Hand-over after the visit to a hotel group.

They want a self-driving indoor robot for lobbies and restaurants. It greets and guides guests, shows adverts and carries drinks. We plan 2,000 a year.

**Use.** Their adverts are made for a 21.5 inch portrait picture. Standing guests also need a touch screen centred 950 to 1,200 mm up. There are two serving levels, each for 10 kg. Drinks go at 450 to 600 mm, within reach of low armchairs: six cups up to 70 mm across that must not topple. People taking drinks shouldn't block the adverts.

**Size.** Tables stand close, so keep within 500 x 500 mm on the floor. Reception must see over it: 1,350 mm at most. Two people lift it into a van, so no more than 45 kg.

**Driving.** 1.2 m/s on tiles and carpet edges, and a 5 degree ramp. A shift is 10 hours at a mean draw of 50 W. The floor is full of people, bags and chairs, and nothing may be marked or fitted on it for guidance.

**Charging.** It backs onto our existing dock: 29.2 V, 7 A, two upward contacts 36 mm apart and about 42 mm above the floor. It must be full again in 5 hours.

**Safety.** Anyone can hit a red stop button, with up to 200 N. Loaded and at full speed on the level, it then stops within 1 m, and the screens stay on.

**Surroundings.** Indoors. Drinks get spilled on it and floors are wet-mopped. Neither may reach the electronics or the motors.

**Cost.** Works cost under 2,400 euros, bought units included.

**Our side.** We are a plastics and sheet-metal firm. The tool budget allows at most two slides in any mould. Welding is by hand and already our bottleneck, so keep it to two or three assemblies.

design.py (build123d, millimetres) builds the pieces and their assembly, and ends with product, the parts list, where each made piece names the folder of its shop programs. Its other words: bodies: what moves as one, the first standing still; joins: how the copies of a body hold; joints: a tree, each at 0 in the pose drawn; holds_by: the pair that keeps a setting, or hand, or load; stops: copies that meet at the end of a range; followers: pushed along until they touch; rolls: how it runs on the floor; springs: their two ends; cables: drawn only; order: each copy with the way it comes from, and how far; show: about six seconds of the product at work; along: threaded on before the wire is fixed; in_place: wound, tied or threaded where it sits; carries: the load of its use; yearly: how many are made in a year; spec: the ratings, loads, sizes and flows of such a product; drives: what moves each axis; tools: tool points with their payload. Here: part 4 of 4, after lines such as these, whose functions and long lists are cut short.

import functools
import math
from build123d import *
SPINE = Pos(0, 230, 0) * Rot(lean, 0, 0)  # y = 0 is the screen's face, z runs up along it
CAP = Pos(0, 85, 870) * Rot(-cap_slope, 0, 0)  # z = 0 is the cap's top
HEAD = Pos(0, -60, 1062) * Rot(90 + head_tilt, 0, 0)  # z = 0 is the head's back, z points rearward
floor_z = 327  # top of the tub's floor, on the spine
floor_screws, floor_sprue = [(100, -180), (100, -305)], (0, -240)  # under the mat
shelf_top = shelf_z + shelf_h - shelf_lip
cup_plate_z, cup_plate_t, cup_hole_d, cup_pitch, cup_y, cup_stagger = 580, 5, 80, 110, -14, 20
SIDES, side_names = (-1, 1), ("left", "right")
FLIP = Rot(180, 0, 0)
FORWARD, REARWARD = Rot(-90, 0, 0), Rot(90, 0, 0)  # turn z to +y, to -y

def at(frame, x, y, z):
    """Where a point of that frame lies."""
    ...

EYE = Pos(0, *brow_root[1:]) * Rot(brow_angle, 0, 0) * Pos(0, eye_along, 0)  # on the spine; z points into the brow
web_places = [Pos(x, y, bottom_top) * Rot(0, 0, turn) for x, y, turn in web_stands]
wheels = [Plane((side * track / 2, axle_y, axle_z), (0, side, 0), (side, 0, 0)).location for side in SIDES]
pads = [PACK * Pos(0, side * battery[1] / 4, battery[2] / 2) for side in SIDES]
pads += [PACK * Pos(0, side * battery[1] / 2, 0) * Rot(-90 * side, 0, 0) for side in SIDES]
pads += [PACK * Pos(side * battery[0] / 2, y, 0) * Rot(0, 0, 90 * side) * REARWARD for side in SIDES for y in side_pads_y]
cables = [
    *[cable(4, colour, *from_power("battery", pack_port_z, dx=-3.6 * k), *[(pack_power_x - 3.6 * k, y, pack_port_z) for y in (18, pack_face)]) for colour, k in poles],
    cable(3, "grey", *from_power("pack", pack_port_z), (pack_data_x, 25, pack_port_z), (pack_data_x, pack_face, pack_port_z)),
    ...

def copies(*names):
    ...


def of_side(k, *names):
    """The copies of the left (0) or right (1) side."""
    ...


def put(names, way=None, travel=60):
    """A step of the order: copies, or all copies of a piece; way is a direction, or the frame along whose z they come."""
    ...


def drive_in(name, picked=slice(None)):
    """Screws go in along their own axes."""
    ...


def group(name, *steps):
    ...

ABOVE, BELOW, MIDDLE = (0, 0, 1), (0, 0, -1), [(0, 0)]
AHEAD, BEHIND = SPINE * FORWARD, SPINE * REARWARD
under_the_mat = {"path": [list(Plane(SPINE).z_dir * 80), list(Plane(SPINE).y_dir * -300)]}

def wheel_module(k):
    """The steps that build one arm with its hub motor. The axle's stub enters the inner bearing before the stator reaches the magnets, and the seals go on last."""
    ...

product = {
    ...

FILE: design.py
    # The casters lift at 3.1 m/s2 of braking, 4.3 N m a wheel: the driver limits braking to 1.4 m/s2 (2.9 N m when loaded, 0.5 m from full speed); the peak is for climbing sills
    "drives": [{"joint": f"{name} wheel", "by": [f"Stator-{k}", f"Magnet ring-{k}"], "rated": 3.5, "peak": 10, "speed": 990} for k, name in enumerate(side_names, 1)],
    "rolls": {"along": [0, 1, 0], "wheels": [[f"{name} {joint}", f"{piece}-{k}"] for k, name in enumerate(side_names, 1) for joint, piece in (("wheel", "Tyre"), ("caster wheel", "Caster wheel"))]},
    "tools": [{"on": "Shelf-1", "at": [0, cup_y - cup_pitch / 2, shelf_top], "payload_kg": 10}, {"on": "Tub-1", "at": list(at(SPINE, *floor_sprue, floor_z)), "payload_kg": 10}],
    "carries": [{"on": ["Shelf-1"], "newtons": 100}, {"on": ["Mat-1"], "newtons": 100}],
    "cables": cables,
    "order": [
        put("Bottom plate"), put("Plate nut", BELOW, 10), put("Clevis nut", BELOW, 10), put("Cable bush-1", ABOVE, 10), put("Contact block", BELOW), drive_in("Contact screw"),
        put("Rebound buffer", ABOVE), put("Clevis dowel", ABOVE, 20), put("Clevis", ABOVE), drive_in("Clevis screw"),

        *[step for k, name in enumerate(side_names) for step in (wheel_module(k), put(f"@{name} module", ABOVE, 150), put(f"Pivot pin-{k + 1}", wheels[k]), put(f"Pin clip-{k + 1}", ABOVE, 30))],
        *[step for k, place in enumerate(web_places) for step in (
            group(f"web {k + 1}", put(f"Chassis web-{k + 1}"), put(copies("Web nut")[2 * k:2 * k + 2], BELOW, 10)), put(f"@web {k + 1}", ABOVE, 110))],
        drive_in("Web screw"), put("Spring", ABOVE, 80),
        group("upper chassis", put("Upper plate"), put(copies("Cable bush")[1:3], ABOVE, 10), put("Post", ABOVE), drive_in("Post bolt"), put("Bump buffer", BELOW),
              *[put(of_side(k, "Damper", "Damper rod"), BELOW, 20) for k in (0, 1)], put("Damper nut", BELOW, 70),
              *[step for k, name in enumerate(side_names) for step in (
                  group(name + " tower", put(f"Caster tower-{k + 1}"), put(copies("Tower nut")[k::2], BELOW, 10), put(copies("Caster nut")[k::2], ABOVE, 10),
                        put(of_side(k, "Caster plate", "Caster fork", "Caster wheel"), BELOW), drive_in("Caster screw", slice(k, None, 2))), put(f"@{name} tower", BELOW))],
              drive_in("Tower screw")),
        put("@upper chassis", ABOVE, 170), drive_in("Upper plate screw"),
        group("electrics", put("Electrics tray"), put("Motor driver", ABOVE), drive_in("Driver screw"), put("Long spacer", ABOVE), put("Power board", ABOVE, 30), drive_in("Power board screw")),
        put("@electrics", BELOW, 90), drive_in("Electrics screw"),
        group("pack", put("Battery"), *[put(name, place, 10) for name, place in zip(copies("Battery pad"), pads)],
              group("strap", put("Battery strap"), put("Strap nut", ABOVE, 10)), put("@strap", ABOVE, 110)),
        put("@pack", (0, -1, 0), 250), drive_in("Strap screw"),
        put("Base shell", BELOW, 180), drive_in("Shell screw"), put("Base cover", ABOVE), drive_in("Cover screw"),
        group("deck", put("Deck plate"), put("Foot nut", BELOW, 10), put(copies("Cable bush")[3:5], ABOVE, 10), put("Belly pan", BELOW, 90), drive_in("Belly screw"), put("Main switch", BELOW, 30),
              put("Dock sensor", ABOVE, 40), drive_in("Dock sensor screw")),
        put("@deck", ABOVE), drive_in("Deck bolt"),
        group("spine", put("Spine foot"), put("Upright", ABOVE), put("Bracket block", BEHIND), put("Cross plate", BEHIND), put("Beam", CAP), put("Neck plate", CAP),
              put("Beam nut") | {"path": [list(Plane(CAP).z_dir * 3), list(Plane(CAP).y_dir * -30)]}, put("Grommet", BEHIND, 10)),
        put("@spine", ABOVE), drive_in("Foot screw"),
        put("Computer", ABOVE), drive_in("Computer screw"), put("Speaker", ABOVE), drive_in("Speaker screw"),
        put("Control spacer", ABOVE), put("Control board", ABOVE), drive_in("Control board screw"),
        group("support", put("Tub support"), put("Floor nut", SPINE * FLIP, 10)), put("@support", ABOVE, 90), put("Support screw", ABOVE, 90),
        group("scanner", put("Lidar plate"), put("Cable bush-6", ABOVE, 10), put("Lidar", BELOW), drive_in("Lidar screw")), put("@scanner", ABOVE, 70), drive_in("Lidar plate screw"),
        put("Cable tie") | {"in_place": "tied"},
        group("front", put("Front shell"), put("Tray insert", BEHIND, 15), put("Front display", AHEAD), drive_in("Panel screw"), put("Range sensor", BEHIND), drive_in("Sensor screw"),
              group("eye", put("Camera mount"), put("Depth camera", SPINE * EYE * FLIP, 20), drive_in("Camera screw")), put("@eye", SPINE * EYE, 30), drive_in("Mount screw")),
        put("@front", AHEAD, 220), put("Tray screw", BEHIND, 45),
        group("cap", put("Cap"), put(["Stop switch-1", "Stop knob-1"], CAP), put("Switch nut-1", CAP * FLIP), put("Antenna", CAP * FLIP), put("Sound membrane", CAP * FLIP), put("Microphones", CAP * FLIP), drive_in("Microphone screw"),
              put("Rear camera", CAP * FORWARD, 20), drive_in("Rear camera screw"), put("Collar-1", CAP), drive_in("Collar screw", slice(2))),
        put("@cap", CAP, 90), drive_in("Cap screw"),
        group("head", put("Head shell"), put(["Wake switch-1", "Wake knob-1"], HEAD), put("Switch nut-2", HEAD * FLIP), put("Collar-2", HEAD), drive_in("Collar screw", slice(2, 4)),
              put("Chin speaker", HEAD * FLIP), put("Head plate", HEAD * FLIP), drive_in("Head plate screw"),
              group("neck", put("Neck"), put("Neck plug-1", BELOW, 20), put("Neck plug-2", HEAD * FLIP, 20)), put("@neck", HEAD), drive_in("Head bolt"), put("Neck bush-2", HEAD * FLIP, 40),
              put("Tablet spacer", HEAD * FLIP), put("Tablet", HEAD * FLIP), drive_in("Tablet screw"),
              group("face", put("Head bezel"), put("Head display", HEAD * FLIP, 20)), put("@face", HEAD * FLIP), drive_in("Head screw")),
        put("@head", ABOVE), drive_in("Neck bolt"), put("Neck bush-1", BELOW),
        put("Tub", (0, -0.7, 0.7), 160), put("Floor washer") | under_the_mat, put("Floor screw") | under_the_mat,
        put("Liner", BEHIND, 320), drive_in("Ceiling screw"),
        put("Mat", SPINE), put("Notch seal", BEHIND), put("Shelf bracket", BEHIND), drive_in("Bracket bolt"),
        group("shelf", put("Shelf"), put("Shelf insert", BELOW, 15)),
        put("@shelf", (0, -0.2, 1), 40), drive_in("Shelf screw"), put("Cup plate", ABOVE, 20),
    ],
    "show": [{"light": True, "seconds": 0.5}, {"move": {"roll": 700}, "seconds": 2},
             {"move": {"left suspension": 4, "right suspension": 4}, "seconds": 0.4}, {"move": {"left suspension": 0, "right suspension": 0}, "seconds": 0.4},
             {"move": {"left swivel": 180, "right swivel": -180}, "seconds": 1}, {"move": {"roll": 0}, "seconds": 2}],
    "spec": {"size": [450, 426, 1190], "grams": 40000, "volts": 25.6, "watts": 50, "run_hours": 10},
}
